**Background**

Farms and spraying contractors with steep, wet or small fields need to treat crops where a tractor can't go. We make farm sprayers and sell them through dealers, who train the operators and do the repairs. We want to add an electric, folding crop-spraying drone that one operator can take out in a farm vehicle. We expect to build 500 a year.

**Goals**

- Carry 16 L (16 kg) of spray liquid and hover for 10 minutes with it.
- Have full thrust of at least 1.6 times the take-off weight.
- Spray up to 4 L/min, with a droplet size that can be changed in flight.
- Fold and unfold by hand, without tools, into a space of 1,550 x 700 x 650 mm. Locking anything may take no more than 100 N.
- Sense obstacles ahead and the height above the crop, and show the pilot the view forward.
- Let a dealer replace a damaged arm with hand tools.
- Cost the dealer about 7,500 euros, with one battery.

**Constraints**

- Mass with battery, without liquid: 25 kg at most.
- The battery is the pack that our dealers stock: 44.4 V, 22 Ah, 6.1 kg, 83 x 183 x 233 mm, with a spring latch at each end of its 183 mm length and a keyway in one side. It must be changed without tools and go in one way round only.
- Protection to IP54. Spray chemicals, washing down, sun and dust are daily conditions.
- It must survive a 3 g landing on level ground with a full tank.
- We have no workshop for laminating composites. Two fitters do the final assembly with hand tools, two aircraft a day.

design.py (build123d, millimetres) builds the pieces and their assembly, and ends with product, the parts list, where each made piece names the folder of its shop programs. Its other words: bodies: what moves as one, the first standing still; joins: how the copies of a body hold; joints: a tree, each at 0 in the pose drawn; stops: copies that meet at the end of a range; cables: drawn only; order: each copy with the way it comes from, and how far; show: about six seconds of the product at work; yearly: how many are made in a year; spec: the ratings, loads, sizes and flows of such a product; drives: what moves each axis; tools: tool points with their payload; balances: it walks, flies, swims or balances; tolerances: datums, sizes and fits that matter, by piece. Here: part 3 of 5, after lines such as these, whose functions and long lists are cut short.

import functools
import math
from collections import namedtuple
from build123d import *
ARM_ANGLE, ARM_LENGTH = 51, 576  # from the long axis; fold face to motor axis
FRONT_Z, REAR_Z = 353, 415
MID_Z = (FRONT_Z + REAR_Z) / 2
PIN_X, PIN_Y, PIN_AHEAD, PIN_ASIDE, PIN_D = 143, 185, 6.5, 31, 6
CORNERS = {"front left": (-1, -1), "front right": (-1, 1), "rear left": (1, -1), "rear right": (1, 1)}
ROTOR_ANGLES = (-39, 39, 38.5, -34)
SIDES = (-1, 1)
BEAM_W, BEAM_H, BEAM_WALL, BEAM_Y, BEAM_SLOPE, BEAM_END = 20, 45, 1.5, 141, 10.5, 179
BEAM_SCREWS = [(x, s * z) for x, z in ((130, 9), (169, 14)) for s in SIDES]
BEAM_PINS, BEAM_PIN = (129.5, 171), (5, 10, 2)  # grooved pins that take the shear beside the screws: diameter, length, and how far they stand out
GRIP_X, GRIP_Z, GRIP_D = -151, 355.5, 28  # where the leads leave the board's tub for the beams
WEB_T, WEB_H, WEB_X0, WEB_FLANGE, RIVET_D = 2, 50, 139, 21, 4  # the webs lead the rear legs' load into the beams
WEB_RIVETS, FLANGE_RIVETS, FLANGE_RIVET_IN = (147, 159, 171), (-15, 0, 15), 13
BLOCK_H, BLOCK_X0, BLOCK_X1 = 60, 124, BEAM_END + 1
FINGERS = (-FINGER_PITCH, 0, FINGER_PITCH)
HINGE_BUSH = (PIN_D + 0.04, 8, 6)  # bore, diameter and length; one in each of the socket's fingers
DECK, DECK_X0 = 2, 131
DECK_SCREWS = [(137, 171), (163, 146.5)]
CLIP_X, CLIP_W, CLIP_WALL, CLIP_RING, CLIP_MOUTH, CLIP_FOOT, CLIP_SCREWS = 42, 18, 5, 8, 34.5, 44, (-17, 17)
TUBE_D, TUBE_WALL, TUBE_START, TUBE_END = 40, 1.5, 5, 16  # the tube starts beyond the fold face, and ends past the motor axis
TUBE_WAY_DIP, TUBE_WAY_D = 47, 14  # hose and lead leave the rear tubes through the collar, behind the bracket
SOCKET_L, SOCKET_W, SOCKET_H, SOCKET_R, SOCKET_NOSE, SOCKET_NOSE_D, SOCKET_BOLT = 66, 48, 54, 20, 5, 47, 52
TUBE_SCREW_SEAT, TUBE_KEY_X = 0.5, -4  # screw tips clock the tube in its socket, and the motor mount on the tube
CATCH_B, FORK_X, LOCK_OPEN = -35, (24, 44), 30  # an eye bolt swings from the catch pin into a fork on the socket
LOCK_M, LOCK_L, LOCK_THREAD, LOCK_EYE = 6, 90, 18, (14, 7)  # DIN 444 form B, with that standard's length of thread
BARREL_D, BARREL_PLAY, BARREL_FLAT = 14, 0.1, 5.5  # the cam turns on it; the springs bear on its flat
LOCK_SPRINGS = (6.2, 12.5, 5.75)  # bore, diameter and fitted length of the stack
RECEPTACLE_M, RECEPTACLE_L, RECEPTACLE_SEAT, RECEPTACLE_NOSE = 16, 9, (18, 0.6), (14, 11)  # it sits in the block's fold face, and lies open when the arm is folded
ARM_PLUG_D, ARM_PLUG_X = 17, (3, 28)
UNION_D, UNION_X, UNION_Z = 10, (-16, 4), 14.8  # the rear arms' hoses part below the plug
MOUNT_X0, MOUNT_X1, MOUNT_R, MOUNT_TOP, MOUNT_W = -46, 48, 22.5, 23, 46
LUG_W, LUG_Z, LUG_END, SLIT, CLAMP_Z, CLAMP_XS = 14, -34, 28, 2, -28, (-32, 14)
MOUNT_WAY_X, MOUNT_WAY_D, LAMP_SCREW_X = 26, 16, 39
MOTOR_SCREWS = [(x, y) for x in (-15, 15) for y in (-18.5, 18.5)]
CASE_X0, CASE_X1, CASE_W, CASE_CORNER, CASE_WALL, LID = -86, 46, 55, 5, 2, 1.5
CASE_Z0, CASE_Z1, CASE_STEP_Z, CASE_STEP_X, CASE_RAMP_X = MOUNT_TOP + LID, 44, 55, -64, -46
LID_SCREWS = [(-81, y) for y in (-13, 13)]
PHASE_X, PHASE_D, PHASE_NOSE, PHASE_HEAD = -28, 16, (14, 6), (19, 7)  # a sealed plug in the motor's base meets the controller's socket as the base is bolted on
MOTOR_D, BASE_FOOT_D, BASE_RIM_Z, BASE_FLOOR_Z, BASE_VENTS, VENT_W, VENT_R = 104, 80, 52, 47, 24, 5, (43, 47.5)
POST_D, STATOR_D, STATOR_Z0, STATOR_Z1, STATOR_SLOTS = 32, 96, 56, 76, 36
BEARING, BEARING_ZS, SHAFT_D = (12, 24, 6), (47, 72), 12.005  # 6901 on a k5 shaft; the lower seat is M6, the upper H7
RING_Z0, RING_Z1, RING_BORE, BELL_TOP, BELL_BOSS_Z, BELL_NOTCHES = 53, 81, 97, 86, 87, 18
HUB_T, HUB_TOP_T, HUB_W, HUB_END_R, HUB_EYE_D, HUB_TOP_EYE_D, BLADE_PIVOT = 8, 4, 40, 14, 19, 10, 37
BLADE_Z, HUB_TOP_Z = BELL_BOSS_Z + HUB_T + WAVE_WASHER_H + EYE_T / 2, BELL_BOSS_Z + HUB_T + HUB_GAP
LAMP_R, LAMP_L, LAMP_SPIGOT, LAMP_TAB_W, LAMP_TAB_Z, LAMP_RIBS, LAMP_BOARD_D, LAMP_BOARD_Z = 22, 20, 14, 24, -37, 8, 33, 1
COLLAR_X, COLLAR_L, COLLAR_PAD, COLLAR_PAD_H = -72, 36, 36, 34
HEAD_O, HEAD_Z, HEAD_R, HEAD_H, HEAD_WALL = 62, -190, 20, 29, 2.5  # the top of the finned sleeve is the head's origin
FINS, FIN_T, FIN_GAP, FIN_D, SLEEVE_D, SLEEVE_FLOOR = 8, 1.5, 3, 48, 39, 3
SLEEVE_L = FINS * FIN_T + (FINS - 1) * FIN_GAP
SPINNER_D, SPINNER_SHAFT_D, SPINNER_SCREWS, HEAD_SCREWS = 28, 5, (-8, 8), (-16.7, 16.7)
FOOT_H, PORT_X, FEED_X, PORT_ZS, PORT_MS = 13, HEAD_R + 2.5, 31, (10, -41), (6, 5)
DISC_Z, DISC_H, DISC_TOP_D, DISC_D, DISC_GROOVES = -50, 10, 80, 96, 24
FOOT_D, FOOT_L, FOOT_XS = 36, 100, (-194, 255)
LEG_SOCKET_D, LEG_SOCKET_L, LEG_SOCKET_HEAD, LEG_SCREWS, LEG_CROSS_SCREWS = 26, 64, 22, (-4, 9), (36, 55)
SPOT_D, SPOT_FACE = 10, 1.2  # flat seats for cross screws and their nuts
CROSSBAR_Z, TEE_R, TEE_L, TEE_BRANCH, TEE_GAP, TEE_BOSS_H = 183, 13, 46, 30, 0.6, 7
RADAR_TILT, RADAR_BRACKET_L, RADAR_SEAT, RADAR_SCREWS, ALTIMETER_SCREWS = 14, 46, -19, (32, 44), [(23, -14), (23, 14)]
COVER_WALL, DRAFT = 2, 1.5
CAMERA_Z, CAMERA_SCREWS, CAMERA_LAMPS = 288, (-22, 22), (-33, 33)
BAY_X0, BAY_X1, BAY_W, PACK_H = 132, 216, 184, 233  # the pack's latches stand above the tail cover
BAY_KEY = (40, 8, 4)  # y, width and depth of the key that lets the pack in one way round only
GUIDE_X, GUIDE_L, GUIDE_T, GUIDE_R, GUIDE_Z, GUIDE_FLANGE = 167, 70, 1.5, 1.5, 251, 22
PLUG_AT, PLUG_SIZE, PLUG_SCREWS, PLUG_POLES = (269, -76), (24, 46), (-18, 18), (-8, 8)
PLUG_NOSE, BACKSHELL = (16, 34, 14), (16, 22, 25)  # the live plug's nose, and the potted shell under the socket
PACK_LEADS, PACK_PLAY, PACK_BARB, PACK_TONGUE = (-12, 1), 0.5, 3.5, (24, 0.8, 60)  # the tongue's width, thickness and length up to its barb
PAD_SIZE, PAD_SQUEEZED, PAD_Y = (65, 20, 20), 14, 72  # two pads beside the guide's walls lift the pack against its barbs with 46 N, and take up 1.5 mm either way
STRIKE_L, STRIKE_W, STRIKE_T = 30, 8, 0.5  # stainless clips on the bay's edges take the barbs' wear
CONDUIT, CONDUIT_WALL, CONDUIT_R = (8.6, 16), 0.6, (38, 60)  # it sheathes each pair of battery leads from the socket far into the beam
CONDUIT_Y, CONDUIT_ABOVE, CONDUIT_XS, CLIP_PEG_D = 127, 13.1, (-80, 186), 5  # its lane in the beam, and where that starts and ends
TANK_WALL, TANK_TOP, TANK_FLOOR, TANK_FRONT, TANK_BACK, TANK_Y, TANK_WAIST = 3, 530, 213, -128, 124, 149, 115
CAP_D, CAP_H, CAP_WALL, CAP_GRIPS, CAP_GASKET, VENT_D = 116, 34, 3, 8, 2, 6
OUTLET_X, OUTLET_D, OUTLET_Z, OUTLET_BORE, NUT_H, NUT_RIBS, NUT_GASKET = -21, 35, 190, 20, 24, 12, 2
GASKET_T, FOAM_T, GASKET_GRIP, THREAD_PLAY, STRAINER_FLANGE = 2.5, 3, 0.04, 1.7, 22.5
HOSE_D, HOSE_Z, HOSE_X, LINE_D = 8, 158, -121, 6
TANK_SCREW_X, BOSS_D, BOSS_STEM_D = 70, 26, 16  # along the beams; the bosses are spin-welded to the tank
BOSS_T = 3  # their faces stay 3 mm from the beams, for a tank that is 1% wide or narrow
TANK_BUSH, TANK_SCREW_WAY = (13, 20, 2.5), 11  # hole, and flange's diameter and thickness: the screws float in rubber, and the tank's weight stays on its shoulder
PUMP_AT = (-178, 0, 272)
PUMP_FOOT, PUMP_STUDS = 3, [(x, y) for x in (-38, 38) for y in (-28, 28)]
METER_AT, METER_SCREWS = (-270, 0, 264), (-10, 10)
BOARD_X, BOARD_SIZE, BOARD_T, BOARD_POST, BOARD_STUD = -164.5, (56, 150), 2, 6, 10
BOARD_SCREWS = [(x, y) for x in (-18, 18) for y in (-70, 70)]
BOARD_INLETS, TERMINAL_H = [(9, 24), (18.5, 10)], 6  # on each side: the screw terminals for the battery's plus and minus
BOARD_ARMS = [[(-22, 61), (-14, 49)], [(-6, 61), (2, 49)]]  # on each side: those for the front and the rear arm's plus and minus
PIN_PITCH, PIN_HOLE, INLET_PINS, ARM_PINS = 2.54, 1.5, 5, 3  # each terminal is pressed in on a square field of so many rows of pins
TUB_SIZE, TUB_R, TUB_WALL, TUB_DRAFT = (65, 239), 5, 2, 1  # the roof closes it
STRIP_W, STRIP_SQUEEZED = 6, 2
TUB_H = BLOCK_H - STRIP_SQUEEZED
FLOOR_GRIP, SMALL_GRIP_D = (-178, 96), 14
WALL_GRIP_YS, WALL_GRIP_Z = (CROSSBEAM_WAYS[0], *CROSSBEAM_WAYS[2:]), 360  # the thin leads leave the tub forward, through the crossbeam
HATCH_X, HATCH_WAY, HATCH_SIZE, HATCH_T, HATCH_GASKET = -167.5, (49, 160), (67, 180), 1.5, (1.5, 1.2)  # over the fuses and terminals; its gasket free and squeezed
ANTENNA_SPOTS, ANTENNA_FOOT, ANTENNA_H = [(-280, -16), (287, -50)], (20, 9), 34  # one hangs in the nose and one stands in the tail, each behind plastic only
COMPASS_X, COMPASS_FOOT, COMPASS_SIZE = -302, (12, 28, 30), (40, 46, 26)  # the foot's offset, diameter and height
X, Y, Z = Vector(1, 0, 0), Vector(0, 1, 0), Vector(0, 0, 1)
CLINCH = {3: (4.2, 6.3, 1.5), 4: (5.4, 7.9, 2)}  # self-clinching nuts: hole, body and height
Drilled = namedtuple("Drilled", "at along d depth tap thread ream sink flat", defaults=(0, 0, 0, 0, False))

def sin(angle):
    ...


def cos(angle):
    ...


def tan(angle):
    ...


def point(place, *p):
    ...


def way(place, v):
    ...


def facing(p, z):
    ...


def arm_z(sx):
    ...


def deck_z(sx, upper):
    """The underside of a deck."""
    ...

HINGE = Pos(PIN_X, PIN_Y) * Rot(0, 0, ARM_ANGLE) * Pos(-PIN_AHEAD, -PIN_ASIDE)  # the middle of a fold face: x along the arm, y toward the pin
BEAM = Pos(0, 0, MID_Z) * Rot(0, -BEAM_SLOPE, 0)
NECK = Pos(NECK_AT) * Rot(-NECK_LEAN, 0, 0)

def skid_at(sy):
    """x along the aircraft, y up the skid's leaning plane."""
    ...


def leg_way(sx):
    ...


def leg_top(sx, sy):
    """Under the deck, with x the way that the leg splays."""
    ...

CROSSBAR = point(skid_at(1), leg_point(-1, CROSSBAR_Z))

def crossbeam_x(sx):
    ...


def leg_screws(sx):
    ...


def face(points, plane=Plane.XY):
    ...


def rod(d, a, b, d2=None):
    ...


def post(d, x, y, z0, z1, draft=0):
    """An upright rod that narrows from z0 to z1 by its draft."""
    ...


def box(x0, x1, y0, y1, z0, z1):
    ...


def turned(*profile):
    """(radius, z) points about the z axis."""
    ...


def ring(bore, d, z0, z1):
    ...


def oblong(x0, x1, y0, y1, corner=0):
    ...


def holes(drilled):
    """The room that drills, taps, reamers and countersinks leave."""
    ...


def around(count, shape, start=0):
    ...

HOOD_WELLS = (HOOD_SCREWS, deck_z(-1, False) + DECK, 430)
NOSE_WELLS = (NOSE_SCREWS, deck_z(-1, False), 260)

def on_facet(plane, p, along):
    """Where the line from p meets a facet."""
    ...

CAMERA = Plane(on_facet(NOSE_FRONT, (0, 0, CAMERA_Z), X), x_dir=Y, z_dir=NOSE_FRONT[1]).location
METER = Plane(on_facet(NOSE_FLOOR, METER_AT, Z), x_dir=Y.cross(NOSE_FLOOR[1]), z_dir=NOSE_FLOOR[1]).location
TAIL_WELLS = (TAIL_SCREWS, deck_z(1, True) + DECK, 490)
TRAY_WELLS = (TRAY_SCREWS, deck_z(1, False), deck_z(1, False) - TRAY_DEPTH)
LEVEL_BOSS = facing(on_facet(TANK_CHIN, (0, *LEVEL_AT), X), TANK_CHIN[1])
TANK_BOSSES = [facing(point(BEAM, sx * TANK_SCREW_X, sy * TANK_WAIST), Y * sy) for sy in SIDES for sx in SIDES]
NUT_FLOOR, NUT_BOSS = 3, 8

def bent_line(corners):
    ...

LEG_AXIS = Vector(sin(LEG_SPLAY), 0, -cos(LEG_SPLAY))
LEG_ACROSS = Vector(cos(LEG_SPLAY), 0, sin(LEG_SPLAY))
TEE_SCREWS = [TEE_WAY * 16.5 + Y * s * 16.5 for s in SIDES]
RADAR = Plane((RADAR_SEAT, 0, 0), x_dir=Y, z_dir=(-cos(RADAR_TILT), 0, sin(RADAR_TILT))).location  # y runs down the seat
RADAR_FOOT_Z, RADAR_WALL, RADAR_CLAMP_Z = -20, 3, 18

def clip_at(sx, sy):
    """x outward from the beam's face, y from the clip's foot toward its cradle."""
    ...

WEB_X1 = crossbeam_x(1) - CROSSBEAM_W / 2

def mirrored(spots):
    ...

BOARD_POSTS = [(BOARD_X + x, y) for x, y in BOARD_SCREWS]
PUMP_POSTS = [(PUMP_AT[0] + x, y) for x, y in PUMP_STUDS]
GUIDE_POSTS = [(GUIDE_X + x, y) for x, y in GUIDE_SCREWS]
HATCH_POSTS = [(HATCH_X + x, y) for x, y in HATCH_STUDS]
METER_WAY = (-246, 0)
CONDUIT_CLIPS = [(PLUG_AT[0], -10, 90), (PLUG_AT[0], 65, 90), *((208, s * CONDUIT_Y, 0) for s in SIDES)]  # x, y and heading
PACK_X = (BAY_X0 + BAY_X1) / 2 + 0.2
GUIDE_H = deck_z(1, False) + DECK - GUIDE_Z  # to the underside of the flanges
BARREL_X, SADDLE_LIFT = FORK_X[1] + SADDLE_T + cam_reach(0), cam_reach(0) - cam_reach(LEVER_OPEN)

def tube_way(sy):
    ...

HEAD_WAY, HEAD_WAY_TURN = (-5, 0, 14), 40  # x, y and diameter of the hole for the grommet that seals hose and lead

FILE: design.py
DISC_SEAT, DISC_NUT_Z, SHAFT_FLAT = DISC_Z - 2, DISC_Z - 8.5, 1.5
DISC_UNDER = [(DISC_D / 2 - 2.2, DISC_Z - DISC_H), (DISC_TOP_D / 2 - 1.2, DISC_Z - 2.2), (22, DISC_Z - 2.2), (14, DISC_NUT_Z)]


def make_spray_disc():
    with BuildPart() as disc:
        add(turned((0, DISC_SEAT), (4, DISC_SEAT), (4.4, DISC_NUT_Z + 2.2), (13, DISC_NUT_Z + 2.2), (21, DISC_Z), (DISC_TOP_D / 2, DISC_Z), (DISC_D / 2, DISC_Z - DISC_H + 0.8),
                   (DISC_D / 2, DISC_Z - DISC_H), *DISC_UNDER, (0, DISC_NUT_Z)))
        add(around(DISC_GROOVES, box(19, DISC_D / 2, -0.75, 0.75, DISC_Z - 0.6, DISC_Z + 1)), mode=Mode.SUBTRACT)
        add(post(4.1, 0, 0, DISC_Z, DISC_Z - DISC_H).cut(box(SHAFT_FLAT + 0.05, 5, -5, 5, -70, 0)), mode=Mode.SUBTRACT)
    return disc.part


# ---- Distribution board


def make_power_board():
    with BuildPart() as board:
        with BuildSketch():
            RectangleRounded(*BOARD_SIZE, 3)
            with Locations(BOARD_SCREWS):
                Circle(1.6, mode=Mode.SUBTRACT)
            for spots, rows in ((BOARD_INLETS, INLET_PINS), *((arm, ARM_PINS) for arm in BOARD_ARMS)):
                with Locations([(x, s * y) for x, y in spots for s in SIDES]), GridLocations(PIN_PITCH, PIN_PITCH, rows, rows):
                    Circle(PIN_HOLE / 2, mode=Mode.SUBTRACT)
        extrude(amount=BOARD_T)
    return board.part


def tub_body(wall=0):
    with BuildPart() as body:
        with BuildSketch(Plane.XY.offset(TUB_H)):
            RectangleRounded(TUB_SIZE[0] - 2 * wall, TUB_SIZE[1] - 2 * wall, TUB_R - wall)
        extrude(amount=wall - TUB_H, taper=TUB_DRAFT)
    return body.part


TUB = Pos(BOARD_X, 0, deck_z(-1, False) + DECK)
GRIP_Y = TUB_SIZE[1] / 2 - (TUB.position.Z + TUB_H - GRIP_Z) * tan(TUB_DRAFT)
GRIPS = [Plane((GRIP_X, sy * GRIP_Y, GRIP_Z), x_dir=X, z_dir=(0, sy * cos(TUB_DRAFT), -sin(TUB_DRAFT))).location for sy in SIDES]  # z points out of the tub's wall
WALL_GRIP_X = BOARD_X - TUB_SIZE[0] / 2 + (TUB.position.Z + TUB_H - WALL_GRIP_Z) * tan(TUB_DRAFT)
WALL_GRIPS = [Plane((WALL_GRIP_X, y, WALL_GRIP_Z), x_dir=Y, z_dir=(-cos(TUB_DRAFT), 0, -sin(TUB_DRAFT))).location for y in WALL_GRIP_YS]
TUB_HOLES = [Drilled(point(TUB.inverse(), grip.position), way(grip, -Z), d, TUB_WALL + 1, flat=True) for d, grips in ((GRIP_D, GRIPS), (SMALL_GRIP_D, WALL_GRIPS)) for grip in grips]


def make_board_tub(drilled=True):
    """It keeps spray and wash water from the board; the roof presses a foam strip on its rim."""
    with BuildPart() as tub:
        add(tub_body())
        add(tub_body(TUB_WALL), mode=Mode.SUBTRACT)
        add([post(3.2, x, y, -1, TUB_WALL + 1) for x, y in BOARD_SCREWS], mode=Mode.SUBTRACT)
        add(post(SMALL_GRIP_D, FLOOR_GRIP[0] - BOARD_X, FLOOR_GRIP[1], -1, TUB_WALL + 1), mode=Mode.SUBTRACT)
        if drilled:
            add(holes(TUB_HOLES), mode=Mode.SUBTRACT)
    return tub.part


# ---- Bought parts, modelled simply

SCREW_HEADS = {"ISO4762": {3: (5.5, 3), 4: (7, 4), 5: (8.5, 5), 6: (10, 6)}, "ISO7380": {3: (5.7, 1.65), 4: (7.6, 2.2), 5: (9.5, 2.75), 6: (10.5, 3.3)},
               "ISO10642": {3: (6.72, 1.86), 4: (8.96, 2.48), 6: (13.44, 3.72)}, "TAPPING": {2.2: (4.2, 1.83), 2.9: (5.5, 2.41)}}
NUTS = {3: (5.5, 2.4, 4), 4: (7, 3.2, 5), 5: (8, 4.7, 6.2), 6: (10, 5.2, 7)}
WASHERS = {"ISO7089 M4": (4.3, 9, 0.8), "ISO7089 M6": (6.4, 12, 1.6)}
WRIST_SPRING = (4.2, 12, 0.4)  # a disc spring, drawn pressed flat


def hexagon(flats, z0, z1):
    return Solid.extrude(face([(flats / 2 / cos(30) * cos(a), flats / 2 / cos(30) * sin(a)) for a in range(0, 360, 60)], Plane.XY.offset(z0)), Z * (z1 - z0))


def make_standard(name):
    kind, size = name.split()
    if name in WASHERS:
        return ring(*WASHERS[name][:2], 0, WASHERS[name][2])
    if kind == "ISO10511":
        flats, body, high = NUTS[d := int(size[1:])]
        return hexagon(flats, 0, body).fuse(post(flats - 0.5, 0, 0, body, high)).cut(post(d, 0, 0, -1, high + 1))
    if kind == "CLINCH":
        shank, body, high = CLINCH[d := int(size[1:])]
        return ring(d, body, 0, high).fuse(ring(d, shank, -0.9, 0))
    d, length = map(float, size.lstrip("M").split("x"))
    if kind == "STUD":
        return post(d, 0, 0, 0, length)
    if kind == "RIVET":
        dome = [(0.875 * d, 0), (0.7 * d, 0.3 * d), (0.35 * d, 0.53 * d), (0, 0.6 * d)]
        return turned(*((r, -length - z) for r, z in dome[::-1]), (d / 2, -length), (d / 2, 0), *dome)
    r, (head, high) = d / 2, SCREW_HEADS[kind][d]
    tip = [(0, -length), (0.1 * d, -length), (r, 0.8 * d - length)] if kind == "TAPPING" else [(0, -length), (0.38 * d, -length), (r, 0.12 * d - length)]
    tops = {"ISO4762": [(r, 0), (head / 2, 0), (head / 2, 0.9 * high), (0.45 * head, high)], "ISO10642": [(r, -high), (head / 2, 0)],
            "ISO7380": [(r, 0), (head / 2, 0), (head / 2, 0.15 * high), (0.45 * head, 0.4 * high), (0.22 * head, high)],
            "TAPPING": [(r, 0), (head / 2, 0), (head / 2, 0.57 * high), (0.32 * head, high)]}[kind]
    top = tops[-1][1]
    return turned(*tip, *tops, (0, top)).cut(hexagon(0.6 * d, top - 0.55 * high, top + 1))


HINGE_SCREW, TANK_SCREW = (PIN_D, 65, 5, 9.5), (8, 25, 6, 11)  # shoulder and its length, thread and its length
HINGE_GRIP = BLOCK_H + 2 * DECK
ELBOW_NUT = (10, 13, 3)


def shoulder_screw(d, length, m, tail):
    r, head = d / 2 - 0.01, d / 2 + 2
    return turned((0, -length - tail), (m / 2, -length - tail), (m / 2, -length), (r, -length), (r, 0), (head, 0), (head, 4), (0, 4)).cut(hexagon(d / 2, 1.5, 5))


def grooved_pin(d, length, out):
    """z = 0 is the face that it stands out of; the grooves swell the part below."""
    return turned((0, out - length), (d / 2 + 0.04, out - length), (d / 2 + 0.04, 0), (d / 2, 0), (d / 2, out), (0, out))


def make_lock_bolt():
    """The eye lies on z = 0, and the shank points to +x."""
    d, t = LOCK_EYE
    return post(d, 0, 0, -t / 2, t / 2).fuse(rod(LOCK_M, X * 4, X * LOCK_L)).cut(post(PIN_D + 0.02, 0, 0, -t, t))


def along_x(*profile):
    """(radius, x) points about the x axis."""
    return Solid.revolve(face([(x, r) for r, x in profile]), 360, Axis.X)


RECEPTACLE_BACK = -RECEPTACLE_SEAT[1] - RECEPTACLE_L


def make_arm_receptacle():
    """x = 0 is the fold face."""
    r, (seat, deep), (nose, end) = RECEPTACLE_M / 2, RECEPTACLE_SEAT, RECEPTACLE_NOSE
    return along_x((0, RECEPTACLE_BACK), (r, RECEPTACLE_BACK), (r, -deep), (seat / 2 - 0.2, -deep), (seat / 2 - 0.2, ARM_PLUG_X[0]), (nose / 2, ARM_PLUG_X[0]), (nose / 2, end), (0, end))


def make_arm_plug():
    r, (start, end), (nose, floor) = ARM_PLUG_D / 2, ARM_PLUG_X, RECEPTACLE_NOSE
    return along_x((0, floor), (nose / 2, floor), (nose / 2, start), (r, start), (r, start + 13), (r - 1, start + 14), (r - 2, end), (0, end))


def make_hose_union():
    """Each hose is pushed in up to the shoulder in its middle."""
    (x0, x1), r, hose = UNION_X, UNION_D / 2, LINE_D / 2
    mid = (x0 + x1) / 2
    return along_x((hose, x0), (r - 0.5, x0), (r, x0 + 1), (r, x1 - 2), (r - 0.7, x1 - 2), (r - 0.7, x1), (hose, x1), (hose, mid + 0.5), (2, mid + 0.5), (2, mid - 0.5), (hose, mid - 0.5))


def make_phase_plug():
    """Its jacket seals in the motor's base, and its nose in the controller's socket."""
    r, (nose, reach), (head, high), roof = PHASE_D / 2 + 0.1, PHASE_NOSE, PHASE_HEAD, CASE_Z1 - CASE_WALL
    return turned((0, roof - reach + 0.5), (nose / 2 - 0.8, roof - reach + 0.5), (nose / 2, roof - reach + 1.5), (nose / 2, roof + 0.5), (r, roof + 1.5),
                  (r, BASE_FLOOR_Z), (head / 2, BASE_FLOOR_Z), (head / 2 - 0.5, BASE_FLOOR_Z + high), (0, BASE_FLOOR_Z + high))


BOSS_THREAD, LEVEL_M = 13, 12


def weld_boss(m, stem):
    """z = 0 lies on the tank; the thread is blind where the stem is longer than it."""
    r = BOSS_D / 2
    body = turned((0, -stem), (BOSS_STEM_D / 2 - 0.5, -stem), (BOSS_STEM_D / 2, 0.5 - stem), (BOSS_STEM_D / 2, 0), (r, 0), (r, 1), (r - 4, BOSS_T), (0, BOSS_T))
    return body.cut(post(m, 0, 0, BOSS_T - BOSS_THREAD, BOSS_T))


def make_tub_seal():
    """Drawn at its free thickness, hanging from z = 0."""
    out = (STRIP_W - TUB_WALL) / 2 - 1
    with BuildPart() as strip:
        with BuildSketch():
            RectangleRounded(TUB_SIZE[0] + 2 * out, TUB_SIZE[1] + 2 * out, TUB_R + 2)
            RectangleRounded(TUB_SIZE[0] + 2 * (out - STRIP_W), TUB_SIZE[1] + 2 * (out - STRIP_W), 1, mode=Mode.SUBTRACT)
        extrude(amount=-FOAM_T)
    return strip.part


def lock_nut(m, flats, high):
    return hexagon(flats, 0, high).cut(post(m, 0, 0, -1, high + 1))


def grommet(hole, wall, below):
    """For a wall that stands on z = 0."""
    r = hole / 2
    return turned((r - 0.8, -below), (r + 0.1, -below), (r + 0.1, wall), (r + 1.5, wall), (r + 1.5, wall + 1), (r - 0.8, wall + 1))


def make_tank_bush():
    """z = 0 is the beam's face toward the tank, and the flange lies on it."""
    (hole, flange, t), bore = TANK_BUSH, TANK_SCREW[0] / 2 - 0.1
    r = hole / 2
    return turned((bore, -t), (flange / 2 - t, -t), (flange / 2, -0.5), (flange / 2, 0), (r, 0), (r, BEAM_WALL), (r + 0.4, BEAM_WALL), (r - 0.6, BEAM_WALL + 1.2), (bore, BEAM_WALL + 1.2))


def along_beam(sy, x, y, above):
    return Vector(x, sy * y, MID_Z + x * tan(BEAM_SLOPE) + above)


CONDUIT_Z = along_beam(1, CONDUIT_XS[1], CONDUIT_Y, CONDUIT_ABOVE).Z


def conduit_corners(sy):
    x, y = PLUG_AT
    return [Vector(x, y + sy * BACKSHELL[1] / 2, CONDUIT_Z), Vector(x, sy * CONDUIT_Y, CONDUIT_Z), *(along_beam(sy, at, CONDUIT_Y, CONDUIT_ABOVE) for at in CONDUIT_XS[::-1])]


def conduit(sy):
    (width, high), line = CONDUIT, bent_line(list(zip(conduit_corners(sy), (0, *CONDUIT_R, 0))))
    with BuildPart() as duct:
        with BuildSketch(Plane(line @ 0, x_dir=Z, z_dir=line % 0)):
            SlotOverall(high, width)
            SlotOverall(high - 2 * CONDUIT_WALL, width - 2 * CONDUIT_WALL, mode=Mode.SUBTRACT)
        sweep(path=line)
    return duct.part


def make_conduit_clip():
    """z = 0 is the roof's underside, and the conduit runs along x."""
    (width, high), drop, r = CONDUIT, deck_z(1, True) - CONDUIT_Z, CLIP_PEG_D / 2
    with BuildPart() as clip:
        with BuildSketch(Plane.YZ):
            with Locations((0, -drop)):
                SlotOverall(high + 2.4, width + 2.4, rotation=90)
                SlotOverall(high, width, rotation=90, mode=Mode.SUBTRACT)
        extrude(amount=2.5, both=True)
        foot = high / 2 + 0.5 - drop
        add(turned((0, foot), (2, foot), (5, -1), (5, 0), (r, 0), (r, DECK), (r + 0.4, DECK), (r - 1, DECK + 3), (0, DECK + 3)))
    return clip.part


# x and height from the grip's middle, the lead's diameter, and its slant toward the tail: the front and the rear arm's lead, then the battery's plus and minus
GRIP_WAYS = [(-7, -1.5, 8, 25), (3, -7, 9, 32), (3, 8.4, 7, 32), (5, 1.1, 7, 32)]
SMALL_GRIP_WAYS = [(-2.6, 0, 3), (1.5, -2.3, 2.5), (1.5, 2.3, 2.5)]  # x, y and the lead's diameter
HEAD_GRIP_WAYS = [(-2.2, 0, LINE_D), (3.5, 0, 3)]
GRIP_SQUEEZE = 0.3


def grip_body(d, nose, t=TUB_WALL):
    """z = 0 is the outside of a wall so thick; the flange is inside. Drawn free: the hole squeezes it by 1 mm."""
    r = d / 2
    return turned((0, -t - 1.5), (r + 1.5, -t - 1.5), (r + 1.5, -t), (r + 0.5, -t), (r + 0.5, 0), (r + 0.8, 0), (r - 0.1, 1.2), (r - 0.1, nose), (0, nose))


def cord_grip(sy):
    """A split rubber plug in the tub's wall. It seals round the leads, takes the folding arms' pull, and its nose keeps them off the beam's edge."""
    ways = [(Vector(x, -sy * up), Vector(sin(slant), 0, cos(slant)), d - GRIP_SQUEEZE) for x, up, d, slant in GRIP_WAYS]
    return grip_body(GRIP_D, 3.5).cut(*(rod(d, p - v * 9, p + v * 9) for p, v, d in ways))


def small_grip(d, wall, ways):
    return grip_body(d, 2, wall).cut(*(post(lead - GRIP_SQUEEZE, x, y, -5, 5) for x, y, lead in ways))


def make_front_tube():
    """Along x from the fold face."""
    end = ARM_LENGTH + TUBE_END
    return rod(TUBE_D, (TUBE_START, 0, 0), (end, 0, 0)).cut(rod(TUBE_D - 2 * TUBE_WALL, (0, 0, 0), (end + 1, 0, 0)), post(5.1, SOCKET_BOLT, 0, -30, 30),
                                                    post(4.1, ARM_LENGTH + TUBE_KEY_X, 0, 0, 30))


def make_rear_tube():
    """It has the hose's hole on both sides, so that one tube serves left and right."""
    at = X * (ARM_LENGTH + COLLAR_X)
    return make_front_tube().cut(*(rod(TUBE_WAY_D, at, at + tube_way(sy) * TUBE_D) for sy in SIDES))


def make_stator():
    slots = around(STATOR_SLOTS, box(37, STATOR_D / 2 + 1, -0.8, 0.8, STATOR_Z0 - 1, STATOR_Z1 + 1))
    r = STATOR_D / 2
    return turned((POST_D / 2, STATOR_Z0), (POST_D / 2 + 3, STATOR_Z0), (POST_D / 2 + 3, 63), (33, 63),
                  (33, STATOR_Z0 + 2), (36, STATOR_Z0), (r - 3, STATOR_Z0), (r, STATOR_Z0 + 2),
                  (r, STATOR_Z1 - 2), (r - 3, STATOR_Z1), (36, STATOR_Z1), (33, STATOR_Z1 - 2), (33, 67),
                  (POST_D / 2 + 3, 67), (POST_D / 2 + 3, STATOR_Z1 - 2), (POST_D / 2, STATOR_Z1 - 2)
                  ).cut(*slots, *(post(9, x, y, 60, 70) for x, y in MOTOR_SCREWS))


def make_magnet_ring():
    return ring(RING_BORE + 0.04, MOTOR_D, RING_Z0, RING_Z1).cut(*around(42, box(RING_BORE / 2 - 1, RING_BORE / 2 + 2, -0.5, 0.5, RING_Z0 - 1, STATOR_Z1)))


def make_speed_controller():
    """It lies against the case's roof, between the bosses, with its capacitors under the step."""
    top = CASE_Z1 - CASE_WALL
    body = box(-74, 36, -13, 13, top - 8, top).cut(post(PHASE_NOSE[0], PHASE_X, 0, top - PHASE_NOSE[1], top + 1)).fuse(box(-68, -36, -23, 23, top - 8, top - 6.4))
    return body.fuse(*(rod(10, (-69, y - 6, top + 4), (-69, y + 6, top + 4)) for y in (-6.5, 6.5)))


def make_tip_lamp():
    return post(LAMP_BOARD_D, 0, 0, LAMP_BOARD_Z - 1.6, LAMP_BOARD_Z).fuse(*around(6, box(7, 12, -2.5, 2.5, LAMP_BOARD_Z, LAMP_BOARD_Z + 1.6)), box(-4, 4, -8, -3, -4, 0))


SPINNER_Z = SLEEVE_FLOOR - SLEEVE_L


def make_disc_motor():
    return post(SPINNER_D, 0, 0, SPINNER_Z, 0).cut(post(SPINNER_SHAFT_D + 0.05, 0, 0, SPINNER_Z, -5), *(post(3, x, 0, SPINNER_Z, SPINNER_Z + 6) for x in SPINNER_SCREWS))


def make_disc_motor_shaft():
    """Its shoulder carries the washer that the disc is clamped against."""
    end, shoulder = DISC_NUT_Z - 5.5, DISC_SEAT + WASHERS["ISO7089 M4"][2]
    return post(4, 0, 0, end, shoulder).cut(box(SHAFT_FLAT, 5, -5, 5, end, DISC_SEAT)).fuse(post(SPINNER_SHAFT_D, 0, 0, shoulder, -5.1))


def elbow(thread, stem, reach, nose):
    """A push-in elbow for the hose: its thread points to -z from z = 0, the hose enters along -x."""
    body = post(thread, 0, 0, -stem, 0).fuse(hexagon(thread + 3, 0, 3), post(min(thread + 2, 12), 0, 0, 3, reach), rod(13, (-5.5, 0, reach), (nose, 0, reach)))
    return body.cut(post(thread / 2, 0, 0, -stem, reach + 1), rod(HOSE_D, (2, 0, reach), (nose, 0, reach)), rod(5, (-2, 0, reach), (3, 0, reach)))


HEAD_ELBOW, HEAD_BARB, HEAD_SHOULDER = (4, FEED_X - PORT_X, 8), 13.5, 5
CHECK_VALVE, EAR_CLAMP = (HOSE_D - 2.4, 12), (LINE_D, 7.2, 4)


def make_inlet_elbow():
    """The hose is pushed on its barbed tail, inside the cap, and an ear clamp closes behind the barb."""
    barb = turned((1.5, -HEAD_BARB), (1.9, -HEAD_BARB), (2.45, 3 - HEAD_BARB), (2.1, 3 - HEAD_BARB), (2.1, -HEAD_ELBOW[0]), (1.5, -HEAD_ELBOW[0]))
    return elbow(PORT_MS[0], *HEAD_ELBOW).fuse(barb)


def make_ear_clamp():
    bore, d, width = EAR_CLAMP
    return ring(bore, d, 0, width).fuse(box(bore / 2, d / 2 + 2, -1.5, 1.5, 0, width))


def make_check_valve():
    """A cartridge in the feed tube; it shuts below 0.2 bar, so that the hoses don't drain through the disc."""
    d, length = CHECK_VALVE
    return turned((1.7, 0), (d / 2 - 0.4, 0), (d / 2, 1), (d / 2, length), (1.7, length))


ELBOW_STEM, ELBOW_NOSE, OUTLET_NUT_Z = 12, 17, OUTLET_Z - NUT_GASKET
ELBOW_Z = OUTLET_NUT_Z - NUT_BOSS
PUMP_INLET, PUMP_OUTLET, HOSE_GRIP = Vector(PUMP_AT) + X * 38, Vector(PUMP_AT) - X * 42, 8


def bent_hose(corners):
    line = bent_line(corners)
    with BuildPart() as hose:
        with BuildSketch(Plane(line @ 0, z_dir=line % 0)):
            Circle(HOSE_D / 2)
            Circle(HOSE_D / 2 - 1.25, mode=Mode.SUBTRACT)
        sweep(path=line)
    return hose.part


def make_suction_hose():
    return bent_hose([(Vector(OUTLET_X - 2, 0, HOSE_Z), 0), (Vector(HOSE_X, 0, HOSE_Z), 58), (Vector(HOSE_X, 0, PUMP_INLET.Z), 18), (PUMP_INLET - X * HOSE_GRIP, 0)])


def make_delivery_hose():
    inlet, along = point(METER, METER_INLET, 0, METER_DROP), way(METER, X)
    return bent_hose([(PUMP_OUTLET + X * HOSE_GRIP, 0), (on_facet((PUMP_OUTLET, Z), inlet, along), 3 * HOSE_D), (inlet + along * HOSE_GRIP, 0)])


PUMP_TOP = deck_z(-1, False) - PUMP_AT[2]


def make_pump():
    """The motor's bell is at -y; the ribbed head has the inlet toward the tank and the outlet toward the nose."""
    head = Solid.extrude(face(oblong(-28, 28, -33, 33, 9), Plane.XZ.offset(-48)), Y * -68)
    ribs = [Solid.extrude(face(oblong(-31, 31, -36, 36, 6), Plane.XZ.offset(-y)), Y * -5) for y in (48, 22, -15)]
    body = head.fuse(*ribs, rod(60, (0, -20, 0), (0, -52, 0)), box(-14, 14, -36, 36, 28, PUMP_TOP), box(-44, 44, -36, 36, PUMP_TOP - PUMP_FOOT, PUMP_TOP),
                     rod(15, (-42, 0, 0), (38, 0, 0)), box(-24, -12, -50, -40, -34, -20), box(12, 24, -50, -40, -34, -20))
    return body.cut(rod(HOSE_D, (38 - HOSE_GRIP, 0, 0), (38, 0, 0)), rod(HOSE_D, (-42, 0, 0), (HOSE_GRIP - 42, 0, 0)),
                    rod(5, (-42, 0, 0), (38, 0, 0)), rod(8.05, (0, -52, 0), (0, -25, 0)),
                    *(post(4.5, x, y, PUMP_TOP - PUMP_FOOT, PUMP_TOP) for x, y in PUMP_STUDS))


def make_pump_rotor():
    return turned((0, 25.1), (4, 25.1), (4, 53), (32, 53), (32, 76), (28, 80), (0, 80)).rotate(Axis.X, 90)


METER_DROP, METER_OUTLET, METER_TEE, METER_INLET = 13, 16, 14, -22


def make_flowmeter():
    """z = 0 lies under the nose and z points down; the inlet faces the pump, two outlets face sideways."""
    inlet, tee = Vector(METER_INLET, 0, METER_DROP), Vector(METER_TEE, 0, METER_DROP)
    body = box(-16, 16, -14, 14, 0, 3).fuse(post(28, 0, 0, 3, 21), rod(13, inlet, tee + X * 6), rod(13, tee - Y * METER_OUTLET, tee + Y * METER_OUTLET))
    return body.cut(rod(HOSE_D, inlet, inlet + X * HOSE_GRIP), rod(5, inlet, tee + X), rod(4.5, tee - Y * 20, tee + Y * 20),
                    *(post(3, x, 0, 0, 7) for x in METER_SCREWS))


def make_camera():
    with BuildPart() as camera:
        with BuildSketch():
            RectangleRounded(94, 36, 14)
        extrude(amount=9, taper=12)
        add([post(24, 0, 0, 9, 15), box(-22, 22, -20.5, -16, 0, 7)])
        add([*(post(3, x, 0, 0, 7) for x in CAMERA_SCREWS), *(post(18, x, 0, 7, 10) for x in CAMERA_LAMPS), post(18, 0, 0, 13, 16)], mode=Mode.SUBTRACT)
    return camera.part


def make_lens():
    return turned((0, 0), (9, 0), (9, 2.5), (6, 3.8), (0, 4.5))


def module(length, width, high, sockets=()):
    """A boxed unit on z = 0, with its sockets at (y, z) in the -x end."""
    with BuildPart() as unit:
        with BuildSketch():
            RectangleRounded(length, width, 3)
        extrude(amount=high)
        chamfer(unit.edges().group_by(Axis.Z)[-1], 1.2)
        if sockets:
            add([box(-length / 2, 4 - length / 2, y - 4, y + 4, z - 2.5, z + 2.5) for y, z in sockets], mode=Mode.SUBTRACT)
    return unit.part


def make_satellite_receiver():
    """Its pedestal lifts antenna and compass off the floor, and away from the radio and the battery's leads."""
    offset, d, high = COMPASS_FOOT
    return module(*COMPASS_SIZE).translate(Z * high).fuse(post(d, offset, 0, 0, 3), post(d / 2, offset, 0, 3, high))


def make_antenna():
    d, foot = ANTENNA_FOOT
    return turned((0, 0), (d / 2, 0), (d / 2, foot - 1), (5, foot + 1), (4, ANTENNA_H - 1), (3, ANTENNA_H), (0, ANTENNA_H))


RADAR_MID, RADAR_BACK = 23, 12


def make_obstacle_radar():
    """A flat antenna, with a narrower housing behind it and a lip along its top."""
    body = module(56, 68, 12).translate((0, -RADAR_MID, RADAR_BACK)).fuse(box(-22, 22, -48, 17, 0, RADAR_BACK), box(-25, 25, -RADAR_MID - 34, -RADAR_MID - 32, 7, RADAR_BACK))
    return body.cut(*(post(4, 0, -up, 0, 7) for up in RADAR_SCREWS))


def make_terrain_radar():
    lugs = [box(x - 3, x + 3, y - 3, y + 3, -3, 1) for x in (-31, 31) for y in (-31, 31)]
    return module(70, 70, 21).fuse(*lugs).cut(box(-36, -32, -6, 22, 2, 8), *(post(4, x, y, 0, 7) for x, y in ALTIMETER_SCREWS))


PACK_Z = GUIDE_Z + GUIDE_T + PAD_SQUEEZED
PACK_HALF, BARB_Z = BAY_W / 2 - PACK_PLAY, deck_z(1, True) - STRIKE_T - PACK_Z

def make_battery():
    """z = 0 stands on the pads. The grip is sunk in its top, and a latch in each end."""
    l, w, (tongue, _, free) = BAY_X1 - BAY_X0 - 1, PACK_HALF, PACK_TONGUE
    key_y, key_w, key_depth = BAY_KEY
    with BuildPart() as pack:
        with BuildSketch():
            RectangleRounded(l, 2 * w, 6)
        extrude(amount=PACK_H)
        chamfer(pack.edges().filter_by(Plane.XY), 2)
        add(box(-28, 28, -50, 50, PACK_H - 28, PACK_H).cut(box(-7, 7, -51, 51, PACK_H - 9, PACK_H)), mode=Mode.SUBTRACT)
        add(box(l / 2 - key_depth, l / 2, key_y - key_w / 2 - 1, key_y + key_w / 2 + 1, 0, BARB_Z + 10), mode=Mode.SUBTRACT)
        add([box(-tongue / 2 - 1, tongue / 2 + 1, *sorted((s * (w - 11), s * w)), BARB_Z - free, PACK_H) for s in SIDES], mode=Mode.SUBTRACT)
    return pack.part


def make_battery_latch():
    """A spring strip in the pack's case: its barb catches 3 mm under a strike, and its button stands above the tail cover."""
    (tongue, t, free), top = PACK_TONGUE, PACK_H - 2
    outside = [(0, BARB_Z - free), (0, BARB_Z - 12), (PACK_BARB, BARB_Z - 1.5), (PACK_BARB, BARB_Z), (0, BARB_Z), (0, top - 16), (1.5, top - 14), (1.5, top)]
    outline = outside + [(y - t, z - t * (z == BARB_Z)) for y, z in outside[::-1]]
    return Solid.extrude(face([(PACK_HALF + y, z) for y, z in outline], Plane.YZ.offset(-tongue / 2)), X * tongue)


def make_battery_pad():
    """Drawn at its free thickness."""
    l, w, t = PAD_SIZE
    return box(-l / 2, l / 2, -w / 2, w / 2, 0, t)


def make_battery_strike():
    """y = 0 is the bay's side, and z = 0 the roof's underside."""
    l, t = STRIKE_L / 2, STRIKE_T
    return box(-l, l, 0, STRIKE_W, -t, DECK + t).cut(box(-l, l, t, STRIKE_W, 0, DECK))


SOCKET_HIGH, PLUG_HIGH, POLE_D, POLE_L = 24, 24, 8, 12


def plug_nose(play):
    """One corner is cut off as its key."""
    x, y, key = PLUG_NOSE[0] / 2 + play, PLUG_NOSE[1] / 2 + play, 4
    return Solid.extrude(face([(-x, -y), (x, -y), (x, y - key), (x - key, y), (-x, y)]), Z * -(PLUG_NOSE[2] + 2 * play))


def make_battery_socket():
    """The dead half: its pins stand down in a well, and its leads leave a potted shell under the roof."""
    (l, w, deep), floor = BACKSHELL, SOCKET_HIGH - PLUG_NOSE[2]
    body = module(*PLUG_SIZE, SOCKET_HIGH).cut(plug_nose(0.2).translate(Z * SOCKET_HIGH), *(post(3, 0, y, 0, 7) for y in PLUG_SCREWS))
    return body.fuse(module(l, w, deep).rotate(Axis.X, 180), *(post(POLE_D, 0, y, floor - 1, floor + POLE_L) for y in PLUG_POLES))


def make_battery_plug():
    """The live half: its contacts lie 5 mm down the bores of an insulating nose. It stands above the tail cover, with a finger groove on each side."""
    x = PLUG_SIZE[0] / 2
    grooves = [rod(12, (s * (x + 4.5), -17, PLUG_HIGH / 2), (s * (x + 4.5), 17, PLUG_HIGH / 2)) for s in SIDES]
    return module(*PLUG_SIZE, PLUG_HIGH).fuse(plug_nose(0)).cut(*grooves, *(post(POLE_D, 0, y, -PLUG_NOSE[2], 0) for y in PLUG_POLES))


def make_standoff():
    return hexagon(5.5, 0, BOARD_POST).fuse(post(3, 0, 0, -BOARD_STUD, 0)).cut(post(3, 0, 0, 1, BOARD_POST))


def make_strainer():
    """Its flange lies between spout and nut, and sets the gasket's squeeze."""
    r, flange = OUTLET_BORE / 2 - 0.3, STRAINER_FLANGE / 2
    return turned((r - 1, -NUT_GASKET), (flange, -NUT_GASKET), (flange, 0), (r, 0), (r, 2), (r - 2, 40), (0, 40), (0, 39.4),
                  (r - 2.6, 39.4), (r - 1, 2)).cut(*around(6, box(4, 12, -1.5, 1.5, 6, 36)))


def make_vent():
    """Air enters at the top, and the bill opens into the tank."""
    r, top = VENT_D / 2, CAP_WALL + 1.5
    return turned((0.1, -9), (0.7, -9), (r - 0.3, -2), (r + 0.6, 0), (r, 0), (r, CAP_WALL), (5, CAP_WALL), (4, top), (1.6, top), (1.6, -2))


def make_level_sensor():
    return turned((0, -14), (4, -10), (LEVEL_M / 2, -10), (LEVEL_M / 2, 0), (0, 0)).fuse(hexagon(16, 0, 6))


# ---- Where the copies stand

FLIP = Rot(180, 0, 0)


def hinge_at(sx, sy):
    return Pos(0, 0, arm_z(sx)) * Rot(180 * (sy < 0), 0, 0) * Rot(0, 180 * (sx < 0), 0) * HINGE


HINGES = [hinge_at(*c) for c in CORNERS.values()]
ARMS = [Plane(h.position, x_dir=way(h, X), z_dir=Z).location for h in HINGES]
MOTORS = [a * Pos(ARM_LENGTH, 0, 0) for a in ARMS]
ROTORS = [Pos(m.position) * Rot(0, 0, angle) for m, angle in zip(MOTORS, ROTOR_ANGLES)]
BLADES = [[r * Rot(0, 0, a) * Pos(BLADE_PIVOT, 0, BLADE_Z) for a in (0, 180)] for r in ROTORS]
CLOCKWISE = (0, 3)
LAMP = Plane((MOUNT_X1, 0, 0), x_dir=Y, z_dir=X).location
SPRAYERS = [(m * Pos(COLLAR_X, 0, 0), sy) for m, sy in zip(MOTORS[2:], SIDES)]
BRACKETS = [p * Pos(0, sy * COLLAR_PAD, 0) * Rot(90, 0, 0) for p, sy in SPRAYERS]
HEADS = [p * Pos(HEAD_O, sy * (COLLAR_PAD - HEAD_R), HEAD_Z) for p, sy in SPRAYERS]
LEGS = [leg_top(*c) for c in CORNERS.values()]
TEES = [Plane(Vector(CROSSBAR.X, sy * CROSSBAR.Y, CROSSBAR.Z), x_dir=(up := way(skid_at(sy), leg_way(-1))).cross(n := (Y * -sy).cross(up).normalized()),
              z_dir=n).location for sy in SIDES]
RADAR_MOUNT = Pos(CROSSBAR.X, 0, CROSSBAR.Z)
ALTIMETER = RADAR_MOUNT * Pos(0, 0, RADAR_FOOT_Z) * FLIP
CAP = NECK * Pos(0, 0, CAP_GASKET)
SOCKET_AT = Pos(*PLUG_AT, deck_z(1, True) + DECK)
BOARD_Z = TUB.position.Z + TUB_WALL + BOARD_POST
WEBS = [Plane((0, sy * (BEAM_Y - BEAM_W), REAR_Z), x_dir=X, z_dir=Y * -sy).location for sy in SIDES]
LOCKS = [h * Pos(0, CATCH_B, 0) for h in HINGES]
LEVERS = [Plane(point(lock, BARREL_X, 0), x_dir=way(lock, X), z_dir=way(lock, X).cross(Z)).location for lock in LOCKS]
SMALL_GRIPS = [*WALL_GRIPS, facing((*FLOOR_GRIP, TUB.position.Z), -Z)]
HEAD_GRIPS = [head * Pos(*HEAD_WAY[:2], HEAD_H) * Rot(0, 0, sy * HEAD_WAY_TURN) for head, sy in zip(HEADS, SIDES)]
ROOF_Z, TONGUE_Z = deck_z(-1, True) + DECK, deck_z(-1, False) + DECK
MODULES = {"Flight controller": ((-228, 0, ROOF_Z), (50, 70, 17, [(y, z) for z in (5, 12) for y in (-26, -13, 0, 13, 26)])),
           "Power module": ((-230, -58, ROOF_Z), (46, 36, 14, [(-8, 7), (8, 7)])),
           "CAN hub": ((-230, 61, ROOF_Z), (46, 42, 17, [(-13, 5), (0, 5), (13, 5), (-13, 12), (13, 12)])),
           "Radio receiver": ((-244, -31, TONGUE_Z), (36, 40, 14, [(y, 7) for y in (-13, -4.3, 4.3, 13)]))}
COMPASS = Pos(COMPASS_X, 0, TONGUE_Z)
ANTENNAS = [facing((*spot, deck_z(sx, False) + DECK * (sx > 0)), Z * sx) for spot, sx in zip(ANTENNA_SPOTS, SIDES)]
HEAD_PORTS = [Pos(PORT_X, 0, z) * Rot(0, 90, 0) * Rot(0, 0, a) for z, a in zip(PORT_ZS, (0, 180))]
M4_WASHER, M6_WASHER = (WASHERS[f"ISO7089 M{m}"][2] for m in (4, 6))
COVER_WELLS = [(spots, seat, 1 if end > seat else -1) for spots, seat, end in (HOOD_WELLS, NOSE_WELLS, TAIL_WELLS, TRAY_WELLS)]


def each(frames, *places):
    return [f * p for f in frames for p in places]


def on_bracket(o, z, out):
    """On each side, so far out from the bracket's back, looking outward."""
    return [p * facing((o, sy * (COLLAR_PAD + out), z), Y * sy) for p, sy in SPRAYERS]


def screws(spots, z, up=1):
    return [facing((x, y, z), Z * up) for x, y in spots]


def pin_spots(k):
    """The hinge's pin and the catch pin, which are the same shoulder screw."""
    return [point(HINGES[k], PIN_AHEAD, PIN_ASIDE), point(HINGES[k], 0, CATCH_B)]


def deck_screws(sx, upper):
    return screws([(sx * x, y) for x, y in mirrored(DECK_SCREWS)], deck_z(sx, upper) + DECK * upper, 1 if upper else -1)


PLACES = {
    "Left beam": [Pos(0, BEAM_W / 2 - BEAM_Y, 0) * BEAM], "Right beam": [Pos(0, BEAM_Y - BEAM_W / 2, 0) * BEAM],
    "Corner block": HINGES, "Arm receptacle": ARMS, "Arm plug": ARMS, "Hose union": each(ARMS[2:], Pos(0, 0, -UNION_Z)),
    "Left conduit": [Location()], "Right conduit": [Location()], "Conduit clip": [Pos(x, y, deck_z(1, True)) * Rot(0, 0, turn) for x, y, turn in CONDUIT_CLIPS],
    "Left cord grip": GRIPS[:1], "Right cord grip": GRIPS[1:], "Small cord grip": SMALL_GRIPS,
    "Beam pin": [facing((sx * x, sy * BEAM_Y, arm_z(sx)), Y * -sy) for sx, sy in CORNERS.values() for x in BEAM_PINS],
    "Leg web": WEBS,
    "Web rivet": each(WEBS, *(Pos(x, 0, WEB_T) for x in WEB_RIVETS), *(facing((WEB_X1 - WEB_T, y, FLANGE_RIVET_IN), -X) for y in FLANGE_RIVETS)),
    "Beam screw with thread lock": [facing((sx * x, sy * (BEAM_Y - BEAM_WALL), arm_z(sx) + z), Y * -sy) for sy in SIDES for sx in SIDES for x, z in BEAM_SCREWS],
    "Arm clip": (CLIPS := [clip_at(sx, sy) for sy in SIDES for sx in SIDES]),
    "Clip screw": each(CLIPS, *(facing((-BEAM_WALL, y, 0), -X) for y in CLIP_SCREWS)), "Clip washer": each(CLIPS, *(facing((CLIP_WALL, y, 0), X) for y in CLIP_SCREWS)),
    "Clip nut": each(CLIPS, *(facing((CLIP_WALL + M4_WASHER, y, 0), X) for y in CLIP_SCREWS)),
    "Front floor": [Pos(0, 0, deck_z(-1, False))], "Front roof": [Pos(0, 0, deck_z(-1, True))],
    "Rear floor": [Pos(0, 0, deck_z(1, False))], "Rear roof": [Pos(0, 0, deck_z(1, True))],
    "Deck screw with thread lock": [p for upper in (False, True) for sx in SIDES for p in deck_screws(sx, upper)],
    "Front crossbeam": [Pos(crossbeam_x(-1), 0, FRONT_Z)], "Rear crossbeam": [Pos(crossbeam_x(1), 0, REAR_Z)],
    "Battery guide": [Pos(GUIDE_X, 0, GUIDE_Z)],
    "Guide screw with thread lock": screws(GUIDE_POSTS, GUIDE_Z + GUIDE_H + GUIDE_T), "Guide nut": screws(GUIDE_POSTS, deck_z(1, False), -1),
    "Hood": [Location()], "Nose": [Location()], "Tail cover": [Location()], "Tail tray": [Location()],
    "Cover screw with locking patch": [p for spots, seat, up in COVER_WELLS for p in screws(spots, seat + up * COVER_WALL, up)],
    "Cover nut": [p for spots, seat, up in COVER_WELLS for p in screws(spots, seat - up * DECK, -up)],
    "Leg socket": LEGS,
    "Leg screw with thread lock": [Pos(p.X, p.Y, deck_z(sx, True) + DECK) for sx in SIDES for p in leg_screws(sx)],
    "Leg spacer": [Pos(p.X, p.Y, arm_z(sx) - BLOCK_H / 2) for sx in SIDES for p in leg_screws(sx)],
    "Left skid": [skid_at(-1)], "Right skid": [skid_at(1)],
    "Skid screw": each(LEGS, *(facing(LEG_AXIS * s + LEG_ACROSS * (LEG_SOCKET_D / 2 - SPOT_FACE), LEG_ACROSS) for s in LEG_CROSS_SCREWS)),
    "Skid nut": each(LEGS, *(facing(LEG_AXIS * s - LEG_ACROSS * (LEG_SOCKET_D / 2 - SPOT_FACE), -LEG_ACROSS) for s in LEG_CROSS_SCREWS)),
    "Foot": each(map(skid_at, SIDES), *(facing((x, 0, 0), X) for x in FOOT_XS)),
    "Tee cap": TEES, "Tee saddle": TEES, "Tee screw": each(TEES, *(Pos(p.X, p.Y, TEE_BOSS_H) for p in TEE_SCREWS)),
    "Crossbar": [RADAR_MOUNT], "Radar bracket": [RADAR_MOUNT],
    "Obstacle radar": [RADAR_MOUNT * RADAR], "Terrain radar": [ALTIMETER],
    "Radar screw with thread lock": each([RADAR_MOUNT], *(RADAR * facing((0, -up, -RADAR_WALL), -Z) for up in RADAR_SCREWS), *screws(ALTIMETER_SCREWS, RADAR_FOOT_Z + RADAR_WALL)),
    "Clamp screw with thread lock": [*each(MOTORS, *(facing((x, -LUG_W / 2, CLAMP_Z), -Y) for x in CLAMP_XS)),
                                     *(p * facing((0, -sy * LUG_W / 2, CLAMP_Z), Y * -sy) for p, sy in SPRAYERS),
                    RADAR_MOUNT * facing((LUG_W / 2, 0, RADAR_CLAMP_Z), X)],
    "Tank": [Location()], "Tank cap": [CAP], "Cap gasket": [CAP * Pos(0, 0, -FOAM_T)], "Vent valve": [CAP],
    "Outlet nut": [Pos(OUTLET_X, 0, OUTLET_NUT_Z)], "Outlet gasket": [Pos(OUTLET_X, 0, OUTLET_NUT_Z)], "Strainer": [Pos(OUTLET_X, 0, OUTLET_Z)],
    "Outlet elbow": [Pos(OUTLET_X, 0, ELBOW_Z) * Rot(0, 180, 0)], "Elbow nut": [Pos(OUTLET_X, 0, OUTLET_NUT_Z)], "Elbow collet": [facing((OUTLET_X - ELBOW_NOSE, 0, HOSE_Z), -X)],
    "Suction hose": [Location()], "Delivery hose": [Location()], "Sensor boss": [LEVEL_BOSS], "Level sensor": [LEVEL_BOSS * Pos(0, 0, BOSS_T)],
    "Tank boss": TANK_BOSSES, "Tank screw with locking patch": each(TANK_BOSSES, Pos(0, 0, BOSS_T + TANK_SCREW[1])),
    "Tank bush": each(TANK_BOSSES, Pos(0, 0, BEAM_Y - BEAM_W - TANK_WAIST)),
    "Pump": [Pos(PUMP_AT)], "Pump rotor": [Pos(PUMP_AT)], "Pump stud": screws(PUMP_POSTS, TONGUE_Z, -1), "Pump nut": screws(PUMP_POSTS, TONGUE_Z - DECK - PUMP_FOOT, -1),
    "Flowmeter": [METER], "Meter collet": each([METER], *(facing((METER_TEE, s * METER_OUTLET, METER_DROP), Y * s) for s in SIDES)),
    "Camera": [CAMERA], "Camera lens": [CAMERA * Pos(0, 0, 13)], "Head lamp": each([CAMERA], *(Pos(x, 0, 7) for x in CAMERA_LAMPS)),
    "Unit screw with locking patch": [*each([CAMERA], *screws([(x, 0) for x in CAMERA_SCREWS], -COVER_WALL, -1)),
                                      *each([METER], *screws([(x, 0) for x in METER_SCREWS], -COVER_WALL, -1)),
                   *each([SOCKET_AT], *screws([(0, y) for y in PLUG_SCREWS], -DECK, -1))],
    "Board tub": [TUB], "Tub seal": [TUB * Pos(0, 0, BLOCK_H)],
    "Hatch gasket": [Pos(HATCH_X, 0, ROOF_Z)], "Hatch": [Pos(HATCH_X, 0, ROOF_Z + HATCH_GASKET[1])],
    "Hatch stud": screws(HATCH_POSTS, ROOF_Z - DECK), "Hatch nut": screws(HATCH_POSTS, ROOF_Z + HATCH_GASKET[1] + HATCH_T),
    "Power board": [Pos(BOARD_X, 0, BOARD_Z)], "Board standoff": screws(BOARD_POSTS, TONGUE_Z + TUB_WALL), "Standoff nut": screws(BOARD_POSTS, TONGUE_Z - DECK, -1),
    "Board screw with locking patch": screws(BOARD_POSTS, BOARD_Z + BOARD_T),
    **{name: [Pos(at)] for name, (at, _) in MODULES.items()}, "Satellite receiver": [COMPASS], "Radio antenna": ANTENNAS,
    "Battery pad": [Pos(GUIDE_X, sy * PAD_Y, GUIDE_Z + GUIDE_T) for sy in SIDES],
    "Battery strike": [Pos(PACK_X, sy * BAY_W / 2, deck_z(1, True)) * Rot(0, 0, 180 * (sy < 0)) for sy in SIDES],
    "Battery": [Pos(PACK_X, 0, PACK_Z)], "Battery latch": [Pos(PACK_X, 0, PACK_Z) * Rot(0, 0, 180 * (sy < 0)) for sy in SIDES],
    "Battery socket": [SOCKET_AT], "Battery plug": [SOCKET_AT * Pos(0, 0, SOCKET_HIGH)],
    "Hinge pin": [Pos(p + Z * HINGE_GRIP / 2) for k in range(4) for p in pin_spots(k)],
    "Hinge washer": [facing(p - Z * HINGE_GRIP / 2, -Z) for k in range(4) for p in pin_spots(k)],
    "Hinge nut": [facing(p - Z * (HINGE_GRIP / 2 + M6_WASHER), -Z) for k in range(4) for p in pin_spots(k)],
    "Arm socket": HINGES, "Hinge bush": each(HINGES, *(Pos(PIN_AHEAD, PIN_ASIDE, z - HINGE_BUSH[2] / 2) for z in FINGERS)),
    "Lock bolt": LOCKS, "Lock lever": LEVERS, "Lock barrel": LEVERS, "Lock saddle": each(LEVERS, Plane((FORK_X[1] - BARREL_X, 0, 0), x_dir=Y, z_dir=X).location),
    "Lock springs": each(LEVERS, facing((BARREL_FLAT, 0, 0), X)), "Lock nut": each(LEVERS, facing((BARREL_FLAT + LOCK_SPRINGS[2], 0, 0), X)),
    "Front tube": ARMS[:2], "Rear tube": ARMS[2:],
    "Tube screw with thread lock": each(ARMS, *(facing((SOCKET_BOLT, 0, s * (SOCKET_H / 2 - TUBE_SCREW_SEAT)), Z * s) for s in SIDES)),
    "Mount screw with thread lock": each(MOTORS, Pos(TUBE_KEY_X, 0, MOUNT_TOP)), "Phase plug": each(MOTORS, Pos(PHASE_X, 0, 0)),
    "Lid grommet": each(MOTORS, Pos(MOUNT_WAY_X, 0, MOUNT_TOP)), "Deck grommet": [Pos(*METER_WAY, TONGUE_Z - DECK)],
    "Motor mount": MOTORS, "Controller case": MOTORS, "Controller lid": each(MOTORS, Pos(0, 0, MOUNT_TOP)), "Speed controller": MOTORS,
    "Lid screw with thread lock": each(MOTORS, *screws(LID_SCREWS, MOUNT_TOP, -1)), "Motor base": MOTORS,
    "Motor screw with thread lock": each(MOTORS, *screws(MOTOR_SCREWS, BASE_FLOOR_Z)),
    "Motor stator": MOTORS, "Bearing outer ring": each(MOTORS, *(Pos(0, 0, z) for z in BEARING_ZS)), "Bearing inner ring": each(MOTORS, *(Pos(0, 0, z) for z in BEARING_ZS)),
